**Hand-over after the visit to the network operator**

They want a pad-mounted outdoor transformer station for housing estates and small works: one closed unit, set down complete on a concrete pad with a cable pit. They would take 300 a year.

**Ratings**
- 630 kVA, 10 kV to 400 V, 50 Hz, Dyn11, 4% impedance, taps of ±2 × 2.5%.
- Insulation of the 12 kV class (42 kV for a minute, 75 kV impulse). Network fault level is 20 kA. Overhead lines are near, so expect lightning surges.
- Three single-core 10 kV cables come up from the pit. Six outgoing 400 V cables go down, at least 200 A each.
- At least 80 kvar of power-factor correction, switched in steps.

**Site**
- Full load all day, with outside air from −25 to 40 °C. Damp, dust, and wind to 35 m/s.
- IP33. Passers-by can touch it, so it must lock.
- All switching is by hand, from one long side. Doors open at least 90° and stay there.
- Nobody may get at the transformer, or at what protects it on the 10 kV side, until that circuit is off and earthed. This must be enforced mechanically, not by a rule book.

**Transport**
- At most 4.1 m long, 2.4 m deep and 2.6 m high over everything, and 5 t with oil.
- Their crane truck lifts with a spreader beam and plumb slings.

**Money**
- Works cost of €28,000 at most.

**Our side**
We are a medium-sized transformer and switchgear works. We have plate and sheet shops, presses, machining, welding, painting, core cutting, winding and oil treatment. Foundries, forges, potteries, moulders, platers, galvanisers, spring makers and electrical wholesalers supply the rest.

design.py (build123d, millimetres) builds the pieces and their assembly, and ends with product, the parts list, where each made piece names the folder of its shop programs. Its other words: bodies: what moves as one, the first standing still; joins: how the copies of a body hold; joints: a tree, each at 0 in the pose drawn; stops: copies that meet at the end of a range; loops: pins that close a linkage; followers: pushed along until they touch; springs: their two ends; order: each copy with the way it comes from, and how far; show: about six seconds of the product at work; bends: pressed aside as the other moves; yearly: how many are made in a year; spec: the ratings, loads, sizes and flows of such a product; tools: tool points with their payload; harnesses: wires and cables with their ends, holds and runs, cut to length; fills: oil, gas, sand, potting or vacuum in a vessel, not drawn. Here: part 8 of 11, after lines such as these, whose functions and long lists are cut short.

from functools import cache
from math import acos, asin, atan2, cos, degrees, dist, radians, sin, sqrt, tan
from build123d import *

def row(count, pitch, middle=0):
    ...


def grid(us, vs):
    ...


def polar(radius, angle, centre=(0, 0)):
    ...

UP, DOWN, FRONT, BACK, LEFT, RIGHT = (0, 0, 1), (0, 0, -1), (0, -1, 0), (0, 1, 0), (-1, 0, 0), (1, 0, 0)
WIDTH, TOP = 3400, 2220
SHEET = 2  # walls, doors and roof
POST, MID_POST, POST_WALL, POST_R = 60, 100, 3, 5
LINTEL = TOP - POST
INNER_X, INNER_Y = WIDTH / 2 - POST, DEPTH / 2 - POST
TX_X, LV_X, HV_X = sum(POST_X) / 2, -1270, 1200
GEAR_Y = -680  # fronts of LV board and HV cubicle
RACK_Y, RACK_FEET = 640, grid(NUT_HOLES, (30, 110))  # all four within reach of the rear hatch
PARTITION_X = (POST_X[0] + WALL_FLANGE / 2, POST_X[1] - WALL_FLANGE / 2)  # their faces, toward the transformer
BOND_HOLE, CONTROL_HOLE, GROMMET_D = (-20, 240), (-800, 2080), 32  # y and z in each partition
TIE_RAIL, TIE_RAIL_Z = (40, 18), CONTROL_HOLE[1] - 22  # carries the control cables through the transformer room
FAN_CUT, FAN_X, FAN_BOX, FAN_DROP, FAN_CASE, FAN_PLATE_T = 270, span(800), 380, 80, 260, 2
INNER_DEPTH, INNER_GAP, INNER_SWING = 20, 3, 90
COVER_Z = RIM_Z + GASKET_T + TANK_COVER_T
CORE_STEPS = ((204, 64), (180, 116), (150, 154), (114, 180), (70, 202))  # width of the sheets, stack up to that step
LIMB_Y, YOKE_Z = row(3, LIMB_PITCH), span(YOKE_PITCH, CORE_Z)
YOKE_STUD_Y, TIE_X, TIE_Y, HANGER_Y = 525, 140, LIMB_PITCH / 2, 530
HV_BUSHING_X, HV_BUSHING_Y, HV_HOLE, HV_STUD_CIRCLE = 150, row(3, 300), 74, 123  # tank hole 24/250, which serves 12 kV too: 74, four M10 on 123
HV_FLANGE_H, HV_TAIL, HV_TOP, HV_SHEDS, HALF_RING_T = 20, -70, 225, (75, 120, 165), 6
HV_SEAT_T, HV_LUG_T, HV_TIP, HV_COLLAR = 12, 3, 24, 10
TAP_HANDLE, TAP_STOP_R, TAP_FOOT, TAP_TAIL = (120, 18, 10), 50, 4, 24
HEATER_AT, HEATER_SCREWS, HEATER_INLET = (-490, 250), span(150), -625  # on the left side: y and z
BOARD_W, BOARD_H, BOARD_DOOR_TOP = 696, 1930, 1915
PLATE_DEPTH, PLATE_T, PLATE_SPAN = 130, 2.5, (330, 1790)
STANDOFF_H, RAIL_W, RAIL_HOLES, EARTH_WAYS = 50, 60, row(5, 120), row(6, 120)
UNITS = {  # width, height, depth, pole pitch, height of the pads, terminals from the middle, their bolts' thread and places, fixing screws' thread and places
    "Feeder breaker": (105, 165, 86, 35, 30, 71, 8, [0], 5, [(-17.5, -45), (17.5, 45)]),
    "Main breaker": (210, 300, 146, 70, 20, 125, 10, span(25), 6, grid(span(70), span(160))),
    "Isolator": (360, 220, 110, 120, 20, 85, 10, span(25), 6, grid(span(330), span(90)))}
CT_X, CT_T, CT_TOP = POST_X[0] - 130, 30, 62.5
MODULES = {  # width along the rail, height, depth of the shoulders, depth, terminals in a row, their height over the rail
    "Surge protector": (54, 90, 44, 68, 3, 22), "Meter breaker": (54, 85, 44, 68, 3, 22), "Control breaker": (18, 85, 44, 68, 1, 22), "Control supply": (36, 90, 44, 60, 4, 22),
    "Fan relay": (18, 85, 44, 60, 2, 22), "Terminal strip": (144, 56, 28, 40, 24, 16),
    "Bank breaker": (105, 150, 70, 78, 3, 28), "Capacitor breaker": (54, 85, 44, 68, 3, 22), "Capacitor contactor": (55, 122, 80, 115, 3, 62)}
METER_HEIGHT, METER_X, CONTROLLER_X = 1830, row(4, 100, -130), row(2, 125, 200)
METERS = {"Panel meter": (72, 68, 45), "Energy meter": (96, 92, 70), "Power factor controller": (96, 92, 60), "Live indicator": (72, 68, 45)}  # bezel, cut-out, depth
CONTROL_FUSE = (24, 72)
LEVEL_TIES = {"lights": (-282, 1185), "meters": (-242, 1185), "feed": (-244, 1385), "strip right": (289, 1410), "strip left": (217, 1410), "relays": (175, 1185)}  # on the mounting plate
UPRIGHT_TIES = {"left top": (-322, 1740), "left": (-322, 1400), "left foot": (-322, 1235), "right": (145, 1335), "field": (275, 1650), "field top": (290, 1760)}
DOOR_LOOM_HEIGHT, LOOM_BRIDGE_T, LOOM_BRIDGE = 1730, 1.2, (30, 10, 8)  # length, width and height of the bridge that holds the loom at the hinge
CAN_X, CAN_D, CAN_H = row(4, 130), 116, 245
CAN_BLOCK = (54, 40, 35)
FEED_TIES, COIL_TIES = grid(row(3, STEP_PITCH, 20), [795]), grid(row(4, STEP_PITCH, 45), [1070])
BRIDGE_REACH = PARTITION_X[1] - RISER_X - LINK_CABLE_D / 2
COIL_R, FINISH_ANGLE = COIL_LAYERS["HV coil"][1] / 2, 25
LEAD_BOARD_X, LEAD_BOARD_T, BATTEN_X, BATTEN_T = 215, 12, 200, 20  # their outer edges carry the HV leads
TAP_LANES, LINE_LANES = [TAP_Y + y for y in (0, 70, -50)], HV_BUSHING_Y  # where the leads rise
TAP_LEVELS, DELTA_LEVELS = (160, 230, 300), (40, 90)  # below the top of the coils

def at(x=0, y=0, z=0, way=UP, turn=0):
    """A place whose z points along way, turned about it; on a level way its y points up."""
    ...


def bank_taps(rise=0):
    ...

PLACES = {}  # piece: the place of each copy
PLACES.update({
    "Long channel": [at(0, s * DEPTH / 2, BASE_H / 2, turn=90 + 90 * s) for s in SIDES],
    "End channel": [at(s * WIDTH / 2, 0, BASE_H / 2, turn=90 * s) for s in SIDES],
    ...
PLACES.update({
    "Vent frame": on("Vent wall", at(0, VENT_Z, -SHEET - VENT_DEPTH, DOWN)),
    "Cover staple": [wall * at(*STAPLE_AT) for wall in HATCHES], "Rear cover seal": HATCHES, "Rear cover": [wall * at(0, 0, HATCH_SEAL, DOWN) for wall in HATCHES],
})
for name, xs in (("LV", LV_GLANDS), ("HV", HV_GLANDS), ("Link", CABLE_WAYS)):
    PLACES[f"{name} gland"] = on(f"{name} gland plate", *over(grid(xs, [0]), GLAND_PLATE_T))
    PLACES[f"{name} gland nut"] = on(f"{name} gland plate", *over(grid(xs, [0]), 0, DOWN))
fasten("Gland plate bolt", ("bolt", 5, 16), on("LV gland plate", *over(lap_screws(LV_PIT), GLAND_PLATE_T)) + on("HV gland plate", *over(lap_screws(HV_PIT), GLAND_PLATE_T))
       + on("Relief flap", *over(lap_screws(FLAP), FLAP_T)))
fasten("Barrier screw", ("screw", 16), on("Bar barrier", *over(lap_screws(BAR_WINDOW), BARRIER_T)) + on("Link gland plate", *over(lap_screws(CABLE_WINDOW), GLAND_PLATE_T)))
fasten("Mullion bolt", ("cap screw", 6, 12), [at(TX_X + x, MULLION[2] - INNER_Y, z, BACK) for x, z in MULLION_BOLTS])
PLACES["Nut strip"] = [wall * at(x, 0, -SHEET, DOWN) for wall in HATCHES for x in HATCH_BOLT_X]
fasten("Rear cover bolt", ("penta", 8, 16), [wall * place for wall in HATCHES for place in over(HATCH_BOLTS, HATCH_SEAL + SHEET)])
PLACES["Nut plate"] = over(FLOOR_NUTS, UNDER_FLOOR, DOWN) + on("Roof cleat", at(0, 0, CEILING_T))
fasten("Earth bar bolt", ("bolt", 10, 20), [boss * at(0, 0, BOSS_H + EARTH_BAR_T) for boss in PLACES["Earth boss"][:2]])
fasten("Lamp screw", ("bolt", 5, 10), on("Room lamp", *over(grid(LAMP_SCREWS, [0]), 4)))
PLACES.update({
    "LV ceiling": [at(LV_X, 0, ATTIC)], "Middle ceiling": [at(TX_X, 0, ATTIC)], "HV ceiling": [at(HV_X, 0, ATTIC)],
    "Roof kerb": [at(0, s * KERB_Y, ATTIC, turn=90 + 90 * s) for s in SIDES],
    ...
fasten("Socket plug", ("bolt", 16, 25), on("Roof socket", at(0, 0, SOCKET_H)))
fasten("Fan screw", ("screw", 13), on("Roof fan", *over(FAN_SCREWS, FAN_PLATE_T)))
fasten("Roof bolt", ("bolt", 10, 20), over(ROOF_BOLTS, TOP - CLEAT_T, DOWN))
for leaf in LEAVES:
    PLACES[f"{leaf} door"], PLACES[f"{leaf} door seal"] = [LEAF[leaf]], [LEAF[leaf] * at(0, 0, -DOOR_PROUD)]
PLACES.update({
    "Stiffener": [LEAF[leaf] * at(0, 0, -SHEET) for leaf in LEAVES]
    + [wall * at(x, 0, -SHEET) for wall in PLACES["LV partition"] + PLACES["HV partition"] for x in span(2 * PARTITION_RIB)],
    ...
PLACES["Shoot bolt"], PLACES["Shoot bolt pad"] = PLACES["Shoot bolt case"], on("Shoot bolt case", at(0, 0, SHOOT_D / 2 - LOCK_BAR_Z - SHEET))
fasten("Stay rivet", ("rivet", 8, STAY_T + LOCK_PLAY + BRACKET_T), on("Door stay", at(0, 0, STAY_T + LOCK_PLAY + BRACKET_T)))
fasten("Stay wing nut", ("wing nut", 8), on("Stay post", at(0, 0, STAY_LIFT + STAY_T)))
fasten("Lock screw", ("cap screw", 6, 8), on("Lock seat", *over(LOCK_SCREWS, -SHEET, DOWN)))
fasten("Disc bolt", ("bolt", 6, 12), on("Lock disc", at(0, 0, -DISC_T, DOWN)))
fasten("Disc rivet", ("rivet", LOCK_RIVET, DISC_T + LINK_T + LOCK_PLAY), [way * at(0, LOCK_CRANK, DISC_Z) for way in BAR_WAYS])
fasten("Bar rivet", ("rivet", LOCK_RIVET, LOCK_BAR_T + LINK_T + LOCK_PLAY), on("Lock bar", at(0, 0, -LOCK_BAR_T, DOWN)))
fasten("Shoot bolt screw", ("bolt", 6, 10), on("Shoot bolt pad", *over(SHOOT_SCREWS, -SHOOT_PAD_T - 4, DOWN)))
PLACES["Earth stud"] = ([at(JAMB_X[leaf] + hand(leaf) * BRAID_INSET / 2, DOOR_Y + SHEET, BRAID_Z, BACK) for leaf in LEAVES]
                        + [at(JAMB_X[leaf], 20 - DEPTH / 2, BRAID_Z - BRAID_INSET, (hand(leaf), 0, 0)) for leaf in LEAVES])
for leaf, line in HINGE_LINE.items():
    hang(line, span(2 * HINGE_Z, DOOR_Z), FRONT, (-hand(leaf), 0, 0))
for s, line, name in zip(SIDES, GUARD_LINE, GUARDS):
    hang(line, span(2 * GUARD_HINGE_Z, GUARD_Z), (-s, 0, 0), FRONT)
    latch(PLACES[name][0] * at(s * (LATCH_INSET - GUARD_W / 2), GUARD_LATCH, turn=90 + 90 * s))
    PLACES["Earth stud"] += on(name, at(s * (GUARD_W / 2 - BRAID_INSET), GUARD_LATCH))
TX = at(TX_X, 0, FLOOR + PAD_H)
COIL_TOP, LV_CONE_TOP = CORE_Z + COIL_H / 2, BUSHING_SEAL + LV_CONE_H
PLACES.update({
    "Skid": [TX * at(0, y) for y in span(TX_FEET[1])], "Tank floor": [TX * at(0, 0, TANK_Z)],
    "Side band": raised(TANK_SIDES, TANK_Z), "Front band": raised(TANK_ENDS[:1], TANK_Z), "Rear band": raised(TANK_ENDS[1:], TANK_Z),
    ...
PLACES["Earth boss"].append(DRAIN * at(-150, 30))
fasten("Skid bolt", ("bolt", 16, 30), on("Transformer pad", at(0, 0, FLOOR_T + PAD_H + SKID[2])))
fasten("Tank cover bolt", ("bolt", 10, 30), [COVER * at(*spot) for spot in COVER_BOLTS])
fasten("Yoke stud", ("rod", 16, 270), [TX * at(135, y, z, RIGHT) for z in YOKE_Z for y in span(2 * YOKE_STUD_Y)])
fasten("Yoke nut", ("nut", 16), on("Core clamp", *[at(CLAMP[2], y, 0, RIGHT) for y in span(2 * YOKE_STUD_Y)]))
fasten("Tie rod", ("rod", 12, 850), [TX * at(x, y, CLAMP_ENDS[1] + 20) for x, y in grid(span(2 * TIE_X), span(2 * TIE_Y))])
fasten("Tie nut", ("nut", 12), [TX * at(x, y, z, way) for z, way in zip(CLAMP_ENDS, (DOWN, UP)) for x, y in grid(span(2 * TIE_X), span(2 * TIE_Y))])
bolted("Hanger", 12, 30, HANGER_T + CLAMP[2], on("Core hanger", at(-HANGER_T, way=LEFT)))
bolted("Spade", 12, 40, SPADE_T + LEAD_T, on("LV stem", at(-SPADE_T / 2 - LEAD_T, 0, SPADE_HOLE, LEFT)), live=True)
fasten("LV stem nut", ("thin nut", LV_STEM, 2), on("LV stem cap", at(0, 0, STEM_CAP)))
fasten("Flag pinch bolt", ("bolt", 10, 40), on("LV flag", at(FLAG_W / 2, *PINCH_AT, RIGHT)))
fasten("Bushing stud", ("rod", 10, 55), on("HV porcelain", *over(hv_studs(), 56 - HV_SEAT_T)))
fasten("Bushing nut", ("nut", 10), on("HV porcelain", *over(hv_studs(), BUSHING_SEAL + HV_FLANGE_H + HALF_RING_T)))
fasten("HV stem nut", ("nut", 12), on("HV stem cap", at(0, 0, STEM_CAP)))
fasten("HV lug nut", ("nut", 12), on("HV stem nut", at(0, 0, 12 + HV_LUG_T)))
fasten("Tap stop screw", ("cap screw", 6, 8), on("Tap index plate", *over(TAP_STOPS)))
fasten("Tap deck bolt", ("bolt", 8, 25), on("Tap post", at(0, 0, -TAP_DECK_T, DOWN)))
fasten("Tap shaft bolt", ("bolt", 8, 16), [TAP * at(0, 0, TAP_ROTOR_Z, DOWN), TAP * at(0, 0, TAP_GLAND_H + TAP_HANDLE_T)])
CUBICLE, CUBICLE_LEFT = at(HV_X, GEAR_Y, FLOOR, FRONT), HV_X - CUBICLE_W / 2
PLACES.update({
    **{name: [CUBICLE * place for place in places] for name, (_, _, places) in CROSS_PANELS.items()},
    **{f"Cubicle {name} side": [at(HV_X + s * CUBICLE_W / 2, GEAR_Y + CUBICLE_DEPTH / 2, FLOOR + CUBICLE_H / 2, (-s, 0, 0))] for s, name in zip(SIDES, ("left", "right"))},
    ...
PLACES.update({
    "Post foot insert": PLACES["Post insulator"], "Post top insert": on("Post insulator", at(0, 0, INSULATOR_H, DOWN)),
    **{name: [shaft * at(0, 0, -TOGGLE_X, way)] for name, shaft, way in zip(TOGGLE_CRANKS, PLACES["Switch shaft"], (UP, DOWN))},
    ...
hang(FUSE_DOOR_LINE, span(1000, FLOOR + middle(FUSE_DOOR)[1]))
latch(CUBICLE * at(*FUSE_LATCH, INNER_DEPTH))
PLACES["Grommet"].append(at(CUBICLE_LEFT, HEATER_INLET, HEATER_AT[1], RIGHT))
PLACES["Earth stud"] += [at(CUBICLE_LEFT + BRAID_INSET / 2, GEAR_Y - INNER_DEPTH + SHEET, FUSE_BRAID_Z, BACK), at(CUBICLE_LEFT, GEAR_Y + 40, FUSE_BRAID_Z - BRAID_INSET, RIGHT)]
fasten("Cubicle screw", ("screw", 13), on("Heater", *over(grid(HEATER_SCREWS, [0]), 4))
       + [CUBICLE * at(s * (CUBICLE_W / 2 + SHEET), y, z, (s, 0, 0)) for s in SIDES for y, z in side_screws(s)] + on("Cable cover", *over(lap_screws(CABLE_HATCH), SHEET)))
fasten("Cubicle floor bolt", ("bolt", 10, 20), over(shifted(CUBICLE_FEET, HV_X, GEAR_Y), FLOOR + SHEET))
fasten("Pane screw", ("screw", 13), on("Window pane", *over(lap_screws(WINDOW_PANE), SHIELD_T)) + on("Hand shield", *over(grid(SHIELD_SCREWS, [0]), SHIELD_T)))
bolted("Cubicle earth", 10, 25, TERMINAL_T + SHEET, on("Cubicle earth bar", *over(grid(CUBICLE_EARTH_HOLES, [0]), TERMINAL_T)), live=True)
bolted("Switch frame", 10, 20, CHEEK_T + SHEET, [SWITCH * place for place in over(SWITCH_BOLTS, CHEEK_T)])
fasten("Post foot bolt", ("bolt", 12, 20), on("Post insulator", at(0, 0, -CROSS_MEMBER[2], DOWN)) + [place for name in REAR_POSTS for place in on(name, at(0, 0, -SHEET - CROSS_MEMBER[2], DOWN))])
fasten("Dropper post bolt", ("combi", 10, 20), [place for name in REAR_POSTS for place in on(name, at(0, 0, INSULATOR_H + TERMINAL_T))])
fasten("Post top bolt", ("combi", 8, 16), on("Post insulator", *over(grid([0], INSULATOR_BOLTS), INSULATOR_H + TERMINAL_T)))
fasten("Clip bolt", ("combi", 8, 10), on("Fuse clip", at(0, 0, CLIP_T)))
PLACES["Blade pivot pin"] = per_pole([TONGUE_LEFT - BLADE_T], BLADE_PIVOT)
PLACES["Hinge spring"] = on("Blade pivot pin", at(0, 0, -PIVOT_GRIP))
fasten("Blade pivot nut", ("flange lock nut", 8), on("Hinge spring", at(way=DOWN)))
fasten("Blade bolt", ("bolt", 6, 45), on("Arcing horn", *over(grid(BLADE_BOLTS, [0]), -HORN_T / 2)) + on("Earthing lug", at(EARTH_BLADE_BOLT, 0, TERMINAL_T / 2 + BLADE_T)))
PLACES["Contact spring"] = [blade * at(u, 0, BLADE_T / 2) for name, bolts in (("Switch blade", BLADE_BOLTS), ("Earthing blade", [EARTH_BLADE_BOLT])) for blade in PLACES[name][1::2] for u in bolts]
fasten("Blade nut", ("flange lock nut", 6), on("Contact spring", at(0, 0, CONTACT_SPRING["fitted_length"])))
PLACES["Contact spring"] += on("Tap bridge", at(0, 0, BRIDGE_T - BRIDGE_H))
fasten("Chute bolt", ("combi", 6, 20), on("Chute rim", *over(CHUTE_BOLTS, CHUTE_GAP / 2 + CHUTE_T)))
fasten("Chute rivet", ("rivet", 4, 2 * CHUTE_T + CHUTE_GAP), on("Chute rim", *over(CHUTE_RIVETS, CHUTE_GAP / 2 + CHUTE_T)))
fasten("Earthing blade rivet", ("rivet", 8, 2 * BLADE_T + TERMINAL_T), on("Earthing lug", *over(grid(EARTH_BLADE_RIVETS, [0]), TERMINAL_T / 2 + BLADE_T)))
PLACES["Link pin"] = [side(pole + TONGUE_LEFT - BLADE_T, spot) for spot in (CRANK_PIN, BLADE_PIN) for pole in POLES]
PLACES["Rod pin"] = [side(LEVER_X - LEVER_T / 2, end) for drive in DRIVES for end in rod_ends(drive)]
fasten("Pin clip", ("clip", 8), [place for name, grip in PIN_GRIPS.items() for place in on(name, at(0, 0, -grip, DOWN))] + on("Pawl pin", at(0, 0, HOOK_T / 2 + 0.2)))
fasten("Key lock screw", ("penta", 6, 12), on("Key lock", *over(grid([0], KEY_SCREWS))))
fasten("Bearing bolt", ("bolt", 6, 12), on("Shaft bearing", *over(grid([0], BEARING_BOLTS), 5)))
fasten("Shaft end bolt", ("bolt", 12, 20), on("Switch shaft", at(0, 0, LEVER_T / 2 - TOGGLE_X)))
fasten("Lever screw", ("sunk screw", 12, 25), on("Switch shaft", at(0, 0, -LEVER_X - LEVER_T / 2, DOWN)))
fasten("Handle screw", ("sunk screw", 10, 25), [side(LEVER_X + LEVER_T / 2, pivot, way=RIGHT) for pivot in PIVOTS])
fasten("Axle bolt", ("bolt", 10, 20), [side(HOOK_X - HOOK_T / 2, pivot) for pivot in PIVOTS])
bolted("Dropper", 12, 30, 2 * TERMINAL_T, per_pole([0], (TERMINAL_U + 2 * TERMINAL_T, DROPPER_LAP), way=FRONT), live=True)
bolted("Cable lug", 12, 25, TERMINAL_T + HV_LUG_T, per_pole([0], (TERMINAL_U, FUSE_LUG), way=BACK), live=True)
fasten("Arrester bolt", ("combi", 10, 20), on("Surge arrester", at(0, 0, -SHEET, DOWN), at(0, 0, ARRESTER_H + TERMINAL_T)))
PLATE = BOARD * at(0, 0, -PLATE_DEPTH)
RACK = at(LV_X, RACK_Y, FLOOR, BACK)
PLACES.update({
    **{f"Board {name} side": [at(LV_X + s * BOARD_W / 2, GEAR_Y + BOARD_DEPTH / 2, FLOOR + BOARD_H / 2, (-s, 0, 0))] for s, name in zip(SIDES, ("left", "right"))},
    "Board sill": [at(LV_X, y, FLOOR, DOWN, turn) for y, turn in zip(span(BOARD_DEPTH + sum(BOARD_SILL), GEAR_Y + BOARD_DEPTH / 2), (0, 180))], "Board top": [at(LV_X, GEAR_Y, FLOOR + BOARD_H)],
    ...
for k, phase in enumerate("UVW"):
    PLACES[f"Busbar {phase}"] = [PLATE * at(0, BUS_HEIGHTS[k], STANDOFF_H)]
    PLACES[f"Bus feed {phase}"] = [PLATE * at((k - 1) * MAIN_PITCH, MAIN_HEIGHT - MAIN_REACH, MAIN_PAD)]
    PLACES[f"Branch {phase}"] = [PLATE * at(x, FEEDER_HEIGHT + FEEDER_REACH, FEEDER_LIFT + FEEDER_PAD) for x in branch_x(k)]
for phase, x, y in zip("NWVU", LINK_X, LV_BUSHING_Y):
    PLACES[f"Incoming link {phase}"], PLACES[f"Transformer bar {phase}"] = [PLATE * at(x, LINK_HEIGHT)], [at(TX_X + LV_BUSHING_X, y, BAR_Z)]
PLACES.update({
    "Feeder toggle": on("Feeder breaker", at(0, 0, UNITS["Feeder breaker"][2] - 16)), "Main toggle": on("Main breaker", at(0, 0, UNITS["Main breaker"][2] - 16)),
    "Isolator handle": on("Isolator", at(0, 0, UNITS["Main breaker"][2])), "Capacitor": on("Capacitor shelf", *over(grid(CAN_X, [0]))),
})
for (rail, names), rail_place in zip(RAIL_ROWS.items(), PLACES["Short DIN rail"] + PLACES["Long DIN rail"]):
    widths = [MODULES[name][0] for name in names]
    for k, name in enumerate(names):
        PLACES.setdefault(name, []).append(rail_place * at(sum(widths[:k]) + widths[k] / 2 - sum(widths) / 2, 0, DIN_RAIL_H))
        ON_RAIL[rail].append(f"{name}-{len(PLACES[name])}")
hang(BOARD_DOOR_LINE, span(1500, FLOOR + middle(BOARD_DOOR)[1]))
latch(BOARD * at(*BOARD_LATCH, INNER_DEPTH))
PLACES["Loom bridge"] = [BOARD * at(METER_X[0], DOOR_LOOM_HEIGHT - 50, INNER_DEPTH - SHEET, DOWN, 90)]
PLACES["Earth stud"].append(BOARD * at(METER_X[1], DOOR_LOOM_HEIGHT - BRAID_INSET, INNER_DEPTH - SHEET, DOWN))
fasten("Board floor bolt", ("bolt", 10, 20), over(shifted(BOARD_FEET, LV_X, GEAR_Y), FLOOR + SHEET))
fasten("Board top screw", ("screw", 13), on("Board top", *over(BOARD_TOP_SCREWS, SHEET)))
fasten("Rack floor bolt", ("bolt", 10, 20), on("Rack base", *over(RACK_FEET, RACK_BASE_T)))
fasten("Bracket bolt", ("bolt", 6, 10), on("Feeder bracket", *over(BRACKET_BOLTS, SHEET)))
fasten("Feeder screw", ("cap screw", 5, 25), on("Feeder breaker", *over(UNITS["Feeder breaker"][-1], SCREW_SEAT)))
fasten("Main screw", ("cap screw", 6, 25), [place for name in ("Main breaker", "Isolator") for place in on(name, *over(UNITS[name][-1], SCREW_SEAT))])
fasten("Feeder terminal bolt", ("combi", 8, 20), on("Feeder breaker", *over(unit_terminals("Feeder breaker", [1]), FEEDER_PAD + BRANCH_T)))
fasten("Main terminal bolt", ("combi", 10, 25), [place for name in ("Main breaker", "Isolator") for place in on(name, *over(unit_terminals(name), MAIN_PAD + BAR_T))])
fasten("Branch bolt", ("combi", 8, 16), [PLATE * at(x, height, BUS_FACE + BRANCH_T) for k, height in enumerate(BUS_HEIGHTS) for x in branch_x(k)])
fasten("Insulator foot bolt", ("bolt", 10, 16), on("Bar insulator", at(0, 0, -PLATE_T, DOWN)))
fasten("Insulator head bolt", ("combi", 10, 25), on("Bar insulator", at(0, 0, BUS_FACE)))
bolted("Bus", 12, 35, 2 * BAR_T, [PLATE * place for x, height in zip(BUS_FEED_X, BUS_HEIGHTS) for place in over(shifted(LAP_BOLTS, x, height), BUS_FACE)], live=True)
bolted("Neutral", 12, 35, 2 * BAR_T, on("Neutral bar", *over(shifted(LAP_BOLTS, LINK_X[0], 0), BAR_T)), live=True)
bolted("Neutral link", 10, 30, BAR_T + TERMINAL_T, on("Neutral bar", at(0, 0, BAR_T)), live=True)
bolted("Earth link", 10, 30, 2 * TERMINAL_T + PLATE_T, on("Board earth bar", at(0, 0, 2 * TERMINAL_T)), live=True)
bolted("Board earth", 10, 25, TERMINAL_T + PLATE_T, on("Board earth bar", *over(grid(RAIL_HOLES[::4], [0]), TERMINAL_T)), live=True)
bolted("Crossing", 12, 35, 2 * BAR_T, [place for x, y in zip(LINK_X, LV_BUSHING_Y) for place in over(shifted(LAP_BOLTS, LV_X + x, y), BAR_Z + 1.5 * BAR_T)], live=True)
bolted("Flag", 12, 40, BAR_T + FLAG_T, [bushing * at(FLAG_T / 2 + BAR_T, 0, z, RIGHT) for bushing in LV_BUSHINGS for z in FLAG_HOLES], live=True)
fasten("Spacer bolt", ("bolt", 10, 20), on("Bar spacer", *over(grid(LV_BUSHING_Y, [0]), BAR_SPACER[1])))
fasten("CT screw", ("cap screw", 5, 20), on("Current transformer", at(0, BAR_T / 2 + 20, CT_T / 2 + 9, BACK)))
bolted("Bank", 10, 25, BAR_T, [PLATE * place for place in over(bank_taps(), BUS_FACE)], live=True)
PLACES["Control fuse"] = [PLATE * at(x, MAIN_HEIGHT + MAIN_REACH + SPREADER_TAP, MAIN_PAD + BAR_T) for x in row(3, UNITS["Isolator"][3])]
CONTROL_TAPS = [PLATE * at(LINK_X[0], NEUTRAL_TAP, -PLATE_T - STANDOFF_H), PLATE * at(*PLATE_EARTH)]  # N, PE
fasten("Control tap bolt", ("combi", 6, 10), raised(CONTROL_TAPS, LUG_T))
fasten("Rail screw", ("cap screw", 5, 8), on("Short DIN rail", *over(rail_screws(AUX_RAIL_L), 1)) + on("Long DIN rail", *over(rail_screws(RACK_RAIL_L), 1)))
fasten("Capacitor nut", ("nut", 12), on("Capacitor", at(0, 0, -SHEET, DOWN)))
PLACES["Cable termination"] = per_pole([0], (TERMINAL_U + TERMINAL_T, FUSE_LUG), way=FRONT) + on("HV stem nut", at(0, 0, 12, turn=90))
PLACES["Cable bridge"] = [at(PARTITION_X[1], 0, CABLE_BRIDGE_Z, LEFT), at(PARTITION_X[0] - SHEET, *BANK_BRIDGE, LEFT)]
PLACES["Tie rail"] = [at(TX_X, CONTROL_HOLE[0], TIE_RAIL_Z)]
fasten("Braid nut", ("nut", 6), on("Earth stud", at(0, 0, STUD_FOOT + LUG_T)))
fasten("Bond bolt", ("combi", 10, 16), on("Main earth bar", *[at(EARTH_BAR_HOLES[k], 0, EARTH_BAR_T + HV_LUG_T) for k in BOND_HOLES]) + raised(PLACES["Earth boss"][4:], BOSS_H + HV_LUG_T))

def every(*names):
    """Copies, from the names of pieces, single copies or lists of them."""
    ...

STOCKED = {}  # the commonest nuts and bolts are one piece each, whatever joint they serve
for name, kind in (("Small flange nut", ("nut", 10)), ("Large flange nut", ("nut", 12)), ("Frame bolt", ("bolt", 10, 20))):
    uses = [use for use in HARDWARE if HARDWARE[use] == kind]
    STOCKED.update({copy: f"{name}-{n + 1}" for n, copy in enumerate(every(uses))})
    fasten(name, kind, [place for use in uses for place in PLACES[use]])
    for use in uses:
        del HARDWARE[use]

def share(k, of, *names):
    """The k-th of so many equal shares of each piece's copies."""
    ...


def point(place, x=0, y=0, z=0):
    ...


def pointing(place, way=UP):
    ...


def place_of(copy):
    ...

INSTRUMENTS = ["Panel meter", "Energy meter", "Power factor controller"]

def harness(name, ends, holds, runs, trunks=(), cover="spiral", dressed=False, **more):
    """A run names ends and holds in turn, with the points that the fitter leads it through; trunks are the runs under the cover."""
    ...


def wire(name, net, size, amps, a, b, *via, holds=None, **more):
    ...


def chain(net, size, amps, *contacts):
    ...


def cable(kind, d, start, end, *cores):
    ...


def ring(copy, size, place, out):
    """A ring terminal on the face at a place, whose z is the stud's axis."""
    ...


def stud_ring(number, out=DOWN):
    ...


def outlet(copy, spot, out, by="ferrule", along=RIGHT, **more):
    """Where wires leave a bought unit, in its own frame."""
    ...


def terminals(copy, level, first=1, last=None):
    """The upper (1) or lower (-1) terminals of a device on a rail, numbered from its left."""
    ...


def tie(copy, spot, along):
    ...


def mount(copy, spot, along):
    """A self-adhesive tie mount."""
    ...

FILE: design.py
# Leads under oil
def coil_end(k, turn, below, **more):
    """Where a lead is brazed to the k-th HV coil, so far below its top."""
    place = TX * at(0, LIMB_Y[k], COIL_TOP - below, turn=turn)
    return {"on": f"HV coil-{k + 1}", "by": "solder", "at": point(place, COIL_R), "out": pointing(place, RIGHT), **more}


def beside_coils(x, y, below):
    return point(TX, x, y, COIL_TOP - below)


def lashing(copy, spot, along):
    """Cotton tape round the leads and through a hole in the wood."""
    return {"by": "tape", "on": copy, "at": point(place_of(copy), *spot), "along": list(along)}


def batten_ties(numbers, radius, below):
    return {f"batten {n}": lashing(f"Lead batten-{n}", (BATTEN_X + radius, -below), BACK) for n in numbers}


def board_tie(radius, lane):
    return {"board": lashing("Lead board-1", (LEAD_BOARD_X + radius, lane, LEAD_BOARD_T / 2), UP)}


LEAD, LEAD_R, BUNDLE_R = "10 mm2 brown PTFE", 3, 8
STEM_TIP = COIL_TOP - COVER_Z - HV_SEAT_T - HV_TAIL + HV_TIP

for k, (phase, y) in enumerate(zip("WVU", LIMB_Y)):
    stem, x, lane = outlet(f"HV stem-{k + 1}", (0, 0, HV_TAIL - HV_TIP), DOWN, "solder"), LEAD_BOARD_X + LEAD_R, LINE_LANES[k]
    wire(f"Line lead {phase}", f"HV {phase}", "16 mm2 brown PTFE", 36.4, coil_end(k, 0, 20), stem, beside_coils(x, y, 20), beside_coils(x, lane, -30), "board",
         beside_coils(x, lane, STEM_TIP + 70), beside_coils(HV_BUSHING_X, lane, STEM_TIP + 25), holds=board_tie(LEAD_R, lane), dressed=True, after="@cover")
    n, s, below, battens = (k + 1, -1, DELTA_LEVELS[0], [k + 1]) if k < 2 else (0, 1, DELTA_LEVELS[1], [2, 1])  # the last lead runs back past the middle coil
    x, ties = BATTEN_X + LEAD_R, batten_ties(battens, LEAD_R, below)
    wire(f"Delta lead {phase}", f"HV {phase}", LEAD, 21, coil_end(k, 0, DELTA_LEVELS[0]), coil_end(n, s * FINISH_ANGLE, below), beside_coils(x + 8, y, DELTA_LEVELS[0]), *ties,
         beside_coils(x, LIMB_Y[n] + s * x * tan(radians(FINISH_ANGLE)), below), holds=ties, dressed=True, after="@cover")
    studs, x, lane, below = share(k, 3, "Tap stud"), LEAD_BOARD_X + BUNDLE_R, TAP_LANES[k], TAP_LEVELS[k]
    tails, ties = {str(n + 1): point(place_of(stud), z=-TAP_TAIL) for n, stud in enumerate(studs)}, batten_ties(range(k, 0, -1), BUNDLE_R, below)
    turn = -35 if ties else -50
    harness(f"Tap leads {phase}", {"coil": coil_end(k, turn, below, row=list(UP), pitch=8), "deck": {"on": studs[2], "by": "solder", "at": tails["3"], "out": [1, 0, -0.4], "pins": tails}},
            {**ties, **board_tie(BUNDLE_R, lane)}, [],
            [("coil", *(ties or [beside_coils(x, y - 190, below)]), beside_coils(x, lane, below), "board", beside_coils(x, lane, STEM_TIP + 60), "deck")], dressed=True, cover="brown tape", after="@cover",
            wires=[[f"{phase} tap {n}", f"coil.{n}", f"deck.{n}", LEAD, 21 * (n in "34")] for n in tails])
wire("Core earth", "PE", "6 mm2 green-yellow PTFE", 0, outlet("Core yoke-2", (0, TIE_Y + 100, CORE_STEPS[0][0] / 2), UP, "solder"), ring("Tie rod-4", 12, PLACES["Tie nut"][7], BACK), after=STOCKED["Tie nut-8"])

# LV board. The terminal strip: 1 to 3 currents, 4 their return, 5 and 6 PE; 7 to 10 capacitor steps, 11 to 14 N;
# 15 lamps, 16 heater, 17 fans, 18 PE; 19 +24 V, 20 0 V, 21 and 22 spare, 23 oil warm, 24 oil hot. Like nets are bridged, and 4 to 5.
PHASES = {"L1": "brown", "L2": "black", "L3": "grey"}
MAINS, NEUTRAL, CURRENT, SIGNAL, EARTH = "1 mm2 black flex", "1 mm2 blue flex", "2.5 mm2 grey flex", "0.75 mm2 violet flex", "2.5 mm2 green-yellow flex"
AMMETERS, CONTROL_BREAKERS = ["ammeter 1", "ammeter 2", "ammeter 3"], ["lamp breaker", "fan breaker", "supply breaker"]


def strip_ends(level):
    return {name: terminals("Terminal strip-1", level, 6 * k + 1, 6 * k + 6) for k, name in enumerate(("currents", "steps", "mains", "signals"))}


def plate_ties(**lifts):
    """Ties on the mounting plate, each with the height of its bundle's middle."""
    return {name: tie("Mounting plate-1", point(PLATE, *spot, lifts[key]), along) for ties, along in ((LEVEL_TIES, RIGHT), (UPRIGHT_TIES, UP))
            for name, spot in ties.items() if (key := name.replace(" ", "_")) in lifts}


def tap_ring(k, out):
    return ring(f"Control tap bolt-{k + 1}", 6, CONTROL_TAPS[k], out)


for k, (net, colour) in enumerate(PHASES.items()):
    pole, fuse = terminals("Surge protector-1", 1, k + 1, k + 1), outlet(f"Control fuse-{k + 1}", (*polar(CONTROL_FUSE[0] / 2, 225), CONTROL_FUSE[1] - 10), (-1, -1, 0))
    (x, y, z), (to_x, to_y, to_z), fall = fuse["at"], pole["at"], (20, 42, 56)[k]
    harness(f"Surge lead {net}", {"fuse": fuse, "protector": pole}, {}, [("fuse", (x - fall, y, z - fall), (to_x, y, z - fall), (to_x, to_y, to_z + 55), "protector")],
            dressed=True, wires=chain(net, f"10 mm2 {colour} flex", 3, "fuse.1", f"protector.{k + 1}"), after="Control tap bolt-1")
harness("Control feed", {"protector": outlet("Surge protector-1", (0, MODULES["Surge protector"][1] / 2, 8), BACK, pitch=18), "meter breaker": terminals("Meter breaker-1", 1),
                         **{name: terminals(f"Control breaker-{k + 1}", 1) for k, name in enumerate(CONTROL_BREAKERS)}},
        plate_ties(feed=6), [("protector", "feed"), ("meter breaker", "feed"), *[("feed", name) for name in CONTROL_BREAKERS]], after="Control tap bolt-1",
        wires=[link for k, (net, colour) in enumerate(PHASES.items()) for link in chain(net, f"6 mm2 {colour} flex", 3, f"protector.{k + 1}", f"{CONTROL_BREAKERS[k]}.1", f"meter breaker.{k + 1}")])

DOOR_BACK = PLATE_DEPTH + INNER_DEPTH - SHEET
ON_DOOR = dict(zip((*AMMETERS, "voltmeter", "energy", "controller"), every(INSTRUMENTS)))
DOOR_MOUNTS = {"hinge": tie("Loom bridge-1", point(PLACES["Loom bridge"][0], z=LOOM_BRIDGE[2] + 7), UP),
               **{f"door {n + 1}": mount("Board door-1", point(PLATE, x - 40, DOOR_LOOM_HEIGHT, DOOR_BACK - 8), RIGHT) for n, x in enumerate(METER_X[1:] + CONTROLLER_X)}}
TOP_MOUNTS = {f"top {n + 1}": mount("Board rail-4", point(PLATE, x, BOARD_H - 14, PLATE_DEPTH - RAIL_W - 8), RIGHT) for n, x in enumerate(row(3, 240))}
harness("Board loom",
        {**{end: outlet(copy, (0, 0.3 - cutout / 2, 10 - depth), FRONT, pitch=6) for end, copy in ON_DOOR.items() for _, cutout, depth in [METERS[copy.rpartition("-")[0]]]},
         **{name: terminals(f"Control breaker-{k + 1}", -1) for k, name in enumerate(CONTROL_BREAKERS)}, "meter breaker": terminals("Meter breaker-1", -1),
         **{f"{end} {word}": terminals(copy, level) for end, copy in (("supply", "Control supply-1"), ("relay", "Fan relay-1")) for word, level in (("top", 1), ("foot", -1))},
         **strip_ends(-1), "release": outlet("Main breaker-1", (UNITS["Main breaker"][0] / 2, 0, 60), RIGHT, along=BACK, pitch=6), "door stud": stud_ring(13, UP), "plate": tap_ring(1, UP),
         "protector": terminals("Surge protector-1", -1, 2, 2)},
        {**DOOR_MOUNTS, **TOP_MOUNTS, **plate_ties(lights=5, meters=4, left_foot=5, left=9, left_top=8, strip_right=9, strip_left=8, right=5, relays=5),
         **{f"side {n + 1}": mount("Board right side-1", point(PLATE, BOARD_W / 2 - 8, height, 65), UP) for n, height in enumerate((1800, 1520))}},
        [*zip(DOOR_MOUNTS, ON_DOOR), ("door 1", "door stud"), ("left foot", "lamp breaker"), ("lights", "fan breaker"), ("lights", "supply breaker"), ("meters", "meter breaker"), ("meters", "plate"),
         ("protector", "plate"), *grid(["strip right"], ("signals", "mains", "relay top")), *grid(["strip left"], ("steps", "currents", "supply top")),
         ("right", "release"), *grid(["relays"], ("supply foot", "relay foot"))],
        [(*reversed(DOOR_MOUNTS), "left", "left foot", "lights", "meters"), ("left", "left top", *TOP_MOUNTS, "side 1", "side 2", "strip right", "strip left", "right", "relays")], "ties",
        wires=[*chain("L1 meters", MAINS, 1, "meter breaker.1", "voltmeter.1", "energy.7", "controller.3"), *chain("L2 meters", MAINS, 0.1, "meter breaker.2", "voltmeter.2", "energy.8"),
               *chain("L3 meters", MAINS, 0.1, "meter breaker.3", "energy.9"), *chain("N", NEUTRAL, 0.1, "steps.11", "energy.10", "controller.4"),
               *[link for n in (1, 2, 3) for link in chain(f"I{n}", CURRENT, 5, f"currents.{n}", f"ammeter {n}.1") + chain(f"I{n} read", CURRENT, 5, f"ammeter {n}.2", f"energy.{2 * n - 1}")],
               *chain("I1 counted", CURRENT, 5, "energy.2", "controller.1"), *chain("I return", CURRENT, 5, "energy.4", "controller.2", "energy.6", "currents.4"),
               *[link for n in (1, 2, 3, 4) for link in chain(f"step {n}", MAINS, 0.2, f"controller.{4 + n}", f"steps.{6 + n}")],
               *chain("lamps", MAINS, 0.1, "lamp breaker.1", "mains.15"), *chain("heater", MAINS, 1.7, "fan breaker.1", "mains.16", "relay top.1"), *chain("fans", MAINS, 1.2, "relay top.2", "mains.17"),
               *chain("L3 supply", MAINS, 0.2, "supply breaker.1", "supply top.1"), *chain("N", NEUTRAL, 0.2, "steps.12", "supply top.4"),
               *chain("+24V", SIGNAL, 0.4, "supply foot.1", "signals.19"),
               *chain("0V", SIGNAL, 0.3, "supply foot.3", "signals.20", "release.2"), *chain("0V", SIGNAL, 0.2, "supply foot.4", "relay foot.2"),
               *chain("oil warm", SIGNAL, 0.05, "signals.23", "relay foot.1"), *chain("oil hot", SIGNAL, 0.2, "signals.24", "release.1"),
               *chain("PE", EARTH, 0, "plate.1", "currents.5"), *chain("PE", EARTH, 0, "currents.6", "door stud.1"), *chain("PE", "10 mm2 green-yellow flex", 0, "protector.2", "plate.1")])

# Cables from the terminal strip to the three rooms
LV_WALL, HV_WALL, FAN_Z = PARTITION_X[0] - SHEET, PARTITION_X[1] + SHEET, TOP - FAN_DROP / 2
RAIL_TIES = {f"rail {n + 1}": tie("Tie rail-1", (x, CONTROL_HOLE[0], TIE_RAIL_Z + lift), RIGHT) for n, (x, lift) in enumerate(zip(row(6, 265, TX_X), (10, 10, 9, 8, 7, 6)))}
WALL_MOUNTS = {f"wall {n + 1}": mount("LV partition-1", (LV_WALL - lift, y, LINTEL - 45), BACK) for n, (y, lift) in enumerate(((-400, 9), (-150, 9), (0, 8), (150, 7), (500, 5)))}
DROP_MOUNTS = {f"drop {n + 1}": mount("LV partition-1", (LV_WALL - 5, RACK_Y + 10, z), DOWN) for n, z in enumerate((1950, 1550))}
HEATER_MOUNTS = {f"down {n + 1}": mount("HV partition-1", (HV_WALL + 4, CONTROL_HOLE[0], z), DOWN) for n, z in enumerate(row(5, -370, 1170))}
FAN_MOUNTS = [{f"ceiling {k + 1}{word}": mount("Middle ceiling-1", (TX_X + x, y, TOP - 4), BACK) for word, y in (("a", -650), ("b", -350))} for k, x in enumerate(FAN_X)]
RACK_TIES = {f"rack {n + 1}": tie("Capacitor rack-1", point(RACK, *spot, 5), LEFT) for n, spot in enumerate(COIL_TIES)}
harness("Field cables",
        {**strip_ends(1), "neutral": tap_ring(0, RIGHT), "heater": outlet("Heater-1", (-60, 0, 25), LEFT, "screw", UP, pitch=5), "thermometer": outlet("Thermometer-1", (0, 0, 106), UP, "lead"),
         **{f"lamp {n}": outlet(f"Room lamp-{n}", (s * 118, 0, 20), (s, 0, 0), "spring", BACK, pitch=6) for n, s in ((1, -1), (2, 1), (3, 1))},
         **{f"fan {n}": outlet(f"Roof fan-{n}", (0, FAN_CASE / 2, -FAN_DROP / 2), BACK, "spring", pitch=5) for n in (1, 2)},
         **{f"ct {n}": outlet(f"Current transformer-{4 - n}", (0, CT_TOP, 0), BACK, pitch=12) for n in (1, 2, 3)},
         **{f"coil {n}": outlet(f"Capacitor contactor-{n}", (0, MODULES["Capacitor contactor"][1] / 2, 12), BACK, pitch=12) for n in (1, 2, 3, 4)}},
        {**plate_ties(field=13, field_top=13), **RAIL_TIES, **WALL_MOUNTS, **DROP_MOUNTS, **HEATER_MOUNTS, **FAN_MOUNTS[0], **FAN_MOUNTS[1], **RACK_TIES,
         "board top": mount("Board right side-1", point(PLATE, BOARD_W / 2 - 13, BOARD_H - 25, 13), UP),
         **{name: mount("Front rail-1", (x, 5 - INNER_Y, TOP - POST / 2 - 10), RIGHT) for name, x in (("LV lintel", LV_X + 210), ("HV lintel", HV_X - 210))}},
        [*grid(strip_ends(1), ["field"]), ("neutral", "field top"), ("rail 4", "thermometer"),
         ("board top", (LV_X + 310, GEAR_Y, LINTEL - 15), "LV lintel", "lamp 1"), ("rail 3", "lamp 2"), ("rail 6", (HV_WALL, CONTROL_HOLE[0], CONTROL_HOLE[1] + 5), "HV lintel", "lamp 3"),
         *[(start, *mounts, (TX_X + x, -FAN_BOX / 2, FAN_Z), f"fan {k + 1}") for k, (start, mounts, x) in enumerate(zip(("rail 1", "rail 4"), FAN_MOUNTS, FAN_X))],
         ("rail 6", (HV_WALL, CONTROL_HOLE[0], CONTROL_HOLE[1] - 5), *HEATER_MOUNTS, (CUBICLE_LEFT - 35, HEATER_INLET, HEATER_AT[1]), (CUBICLE_LEFT, HEATER_INLET, HEATER_AT[1]), "heater"),
         *[(f"wall {5 - n}", f"ct {n}") for n in (1, 2, 3)], *[(f"rack {n}", f"coil {n}") for n in (1, 2, 3, 4)]],
        [("field", "field top", "board top", (LV_WALL - 95, GEAR_Y, LINTEL - 45), (LV_WALL - 50, *CONTROL_HOLE), (LV_WALL, *CONTROL_HOLE), *RAIL_TIES),
         ("board top", *WALL_MOUNTS, *DROP_MOUNTS, *RACK_TIES)], "ties",
        wires=[*chain("N", "2.5 mm2 blue flex", 2, "neutral.1", "steps.12"), *chain("N", NEUTRAL, 0.8, "steps.11", *[f"coil {n}.2" for n in (1, 2, 3, 4)]),
               *[link for n in (1, 2, 3, 4) for link in chain(f"step {n}", MAINS, 0.2, f"steps.{6 + n}", f"coil {n}.1")]],
        cables=[*[cable("2x2.5 cable", 7.6, "currents", f"ct {n}", (f"I{n}", n, 1, "brown", 5), ("I return", 4, 2, "blue", 5)) for n in (1, 2, 3)],
                *[cable("2x0.75 cable", 5.4, start, f"lamp {k + 1}", ("lamps", live, 1, "brown", 0.1), ("N", neutral, 2, "blue", 0.1))
                  for k, (start, live, neutral) in enumerate((("mains", 15, 13), ("lamp 1", 1, 2), ("lamp 2", 1, 2)))],
                *[cable("3x0.75 cable", 5.7, "mains", end, (net, live, 1, "brown", amps), ("N", neutral, 2, "blue", amps), ("PE", 18, 3, "green-yellow", 0))
                  for end, net, live, neutral, amps in (("heater", "heater", 16, 13, 0.5), ("fan 1", "fans", 17, 14, 0.6), ("fan 2", "fans", 17, 14, 0.6))],
                cable("3x0.5 screened cable", 5.4, "signals", "thermometer", ("+24V", 19, 1, "brown", 0.25), ("oil warm", 23, 2, "white", 0.05), ("oil hot", 24, 3, "black", 0.2))])

# Capacitor bank
STEP_AMPS = 34.2
BANK_TIES = {f"bridge {n + 1}": tie("Cable bridge-2", point(PLACES["Cable bridge"][1], -y, 0, BRIDGE_REACH + 17), BACK) for n, y in enumerate(HV_BUSHING_Y[1:])}
harness("Bank cables", {**{net: {**ring(f"Bank bolt-{k + 1}", 10, PLATE * at(*bank_taps()[k], STANDOFF_H, DOWN), UP), "fitted_in_place": True, "after": f"@bus {k + 1}"} for k, net in enumerate(PHASES)},
                        "block": terminals("Bank breaker-1", 1)}, BANK_TIES,
        [*[(net, point(hole), point(hole, z=-60), "bridge 1") for net, hole in zip(PHASES, PLACES["Plate grommet"])], (*BANK_TIES, "block")],
        wires=[[net, f"{net}.1", f"block.{k + 1}", f"95 mm2 {colour} flex", 4 * STEP_AMPS] for k, (net, colour) in enumerate(PHASES.items())])


def three_phase(start, end, stage=""):
    return [[net + stage, f"{start}.{k + 1}", f"{end}.{k + 1}", f"10 mm2 {colour} silicone", STEP_AMPS] for k, (net, colour) in enumerate(PHASES.items())]


STEP_BREAKERS = {f"breaker {n}": terminals(f"Capacitor breaker-{n}", -1) for n in (1, 2, 3, 4)}
STEP_TIES = {f"tie {n + 1}": tie("Capacitor rack-1", point(RACK, *spot, 13 - 2.5 * n), LEFT) for n, spot in enumerate(FEED_TIES)}
harness("Step feeds", {"block": terminals("Bank breaker-1", -1), **STEP_BREAKERS}, STEP_TIES, [("block", *STEP_TIES), *zip(("block", *STEP_TIES), STEP_BREAKERS)],
        wires=[link for end in STEP_BREAKERS for link in three_phase("block", end)], after="Capacitor contactor-4")
for n in (1, 2, 3, 4):
    harness(f"Step {n} links", {"breaker": terminals(f"Capacitor breaker-{n}", 1), "contactor": terminals(f"Capacitor contactor-{n}", 1)}, {}, [("breaker", "contactor")],
            wires=three_phase("breaker", "contactor", f" step {n}"), after="Capacitor contactor-4")
    harness(f"Step {n} leads", {"contactor": terminals(f"Capacitor contactor-{n}", -1), "capacitor": outlet(f"Capacitor-{5 - n}", (0, 0, CAN_H + CAN_BLOCK[2]), UP, along=LEFT, pitch=16)}, {},
            [("contactor", "capacitor")], wires=three_phase("contactor", "capacitor", f" capacitor {n}"), after="Capacitor contactor-4")


def mate(copy, name, place):
    return [copy, name, point(place), pointing(place)]
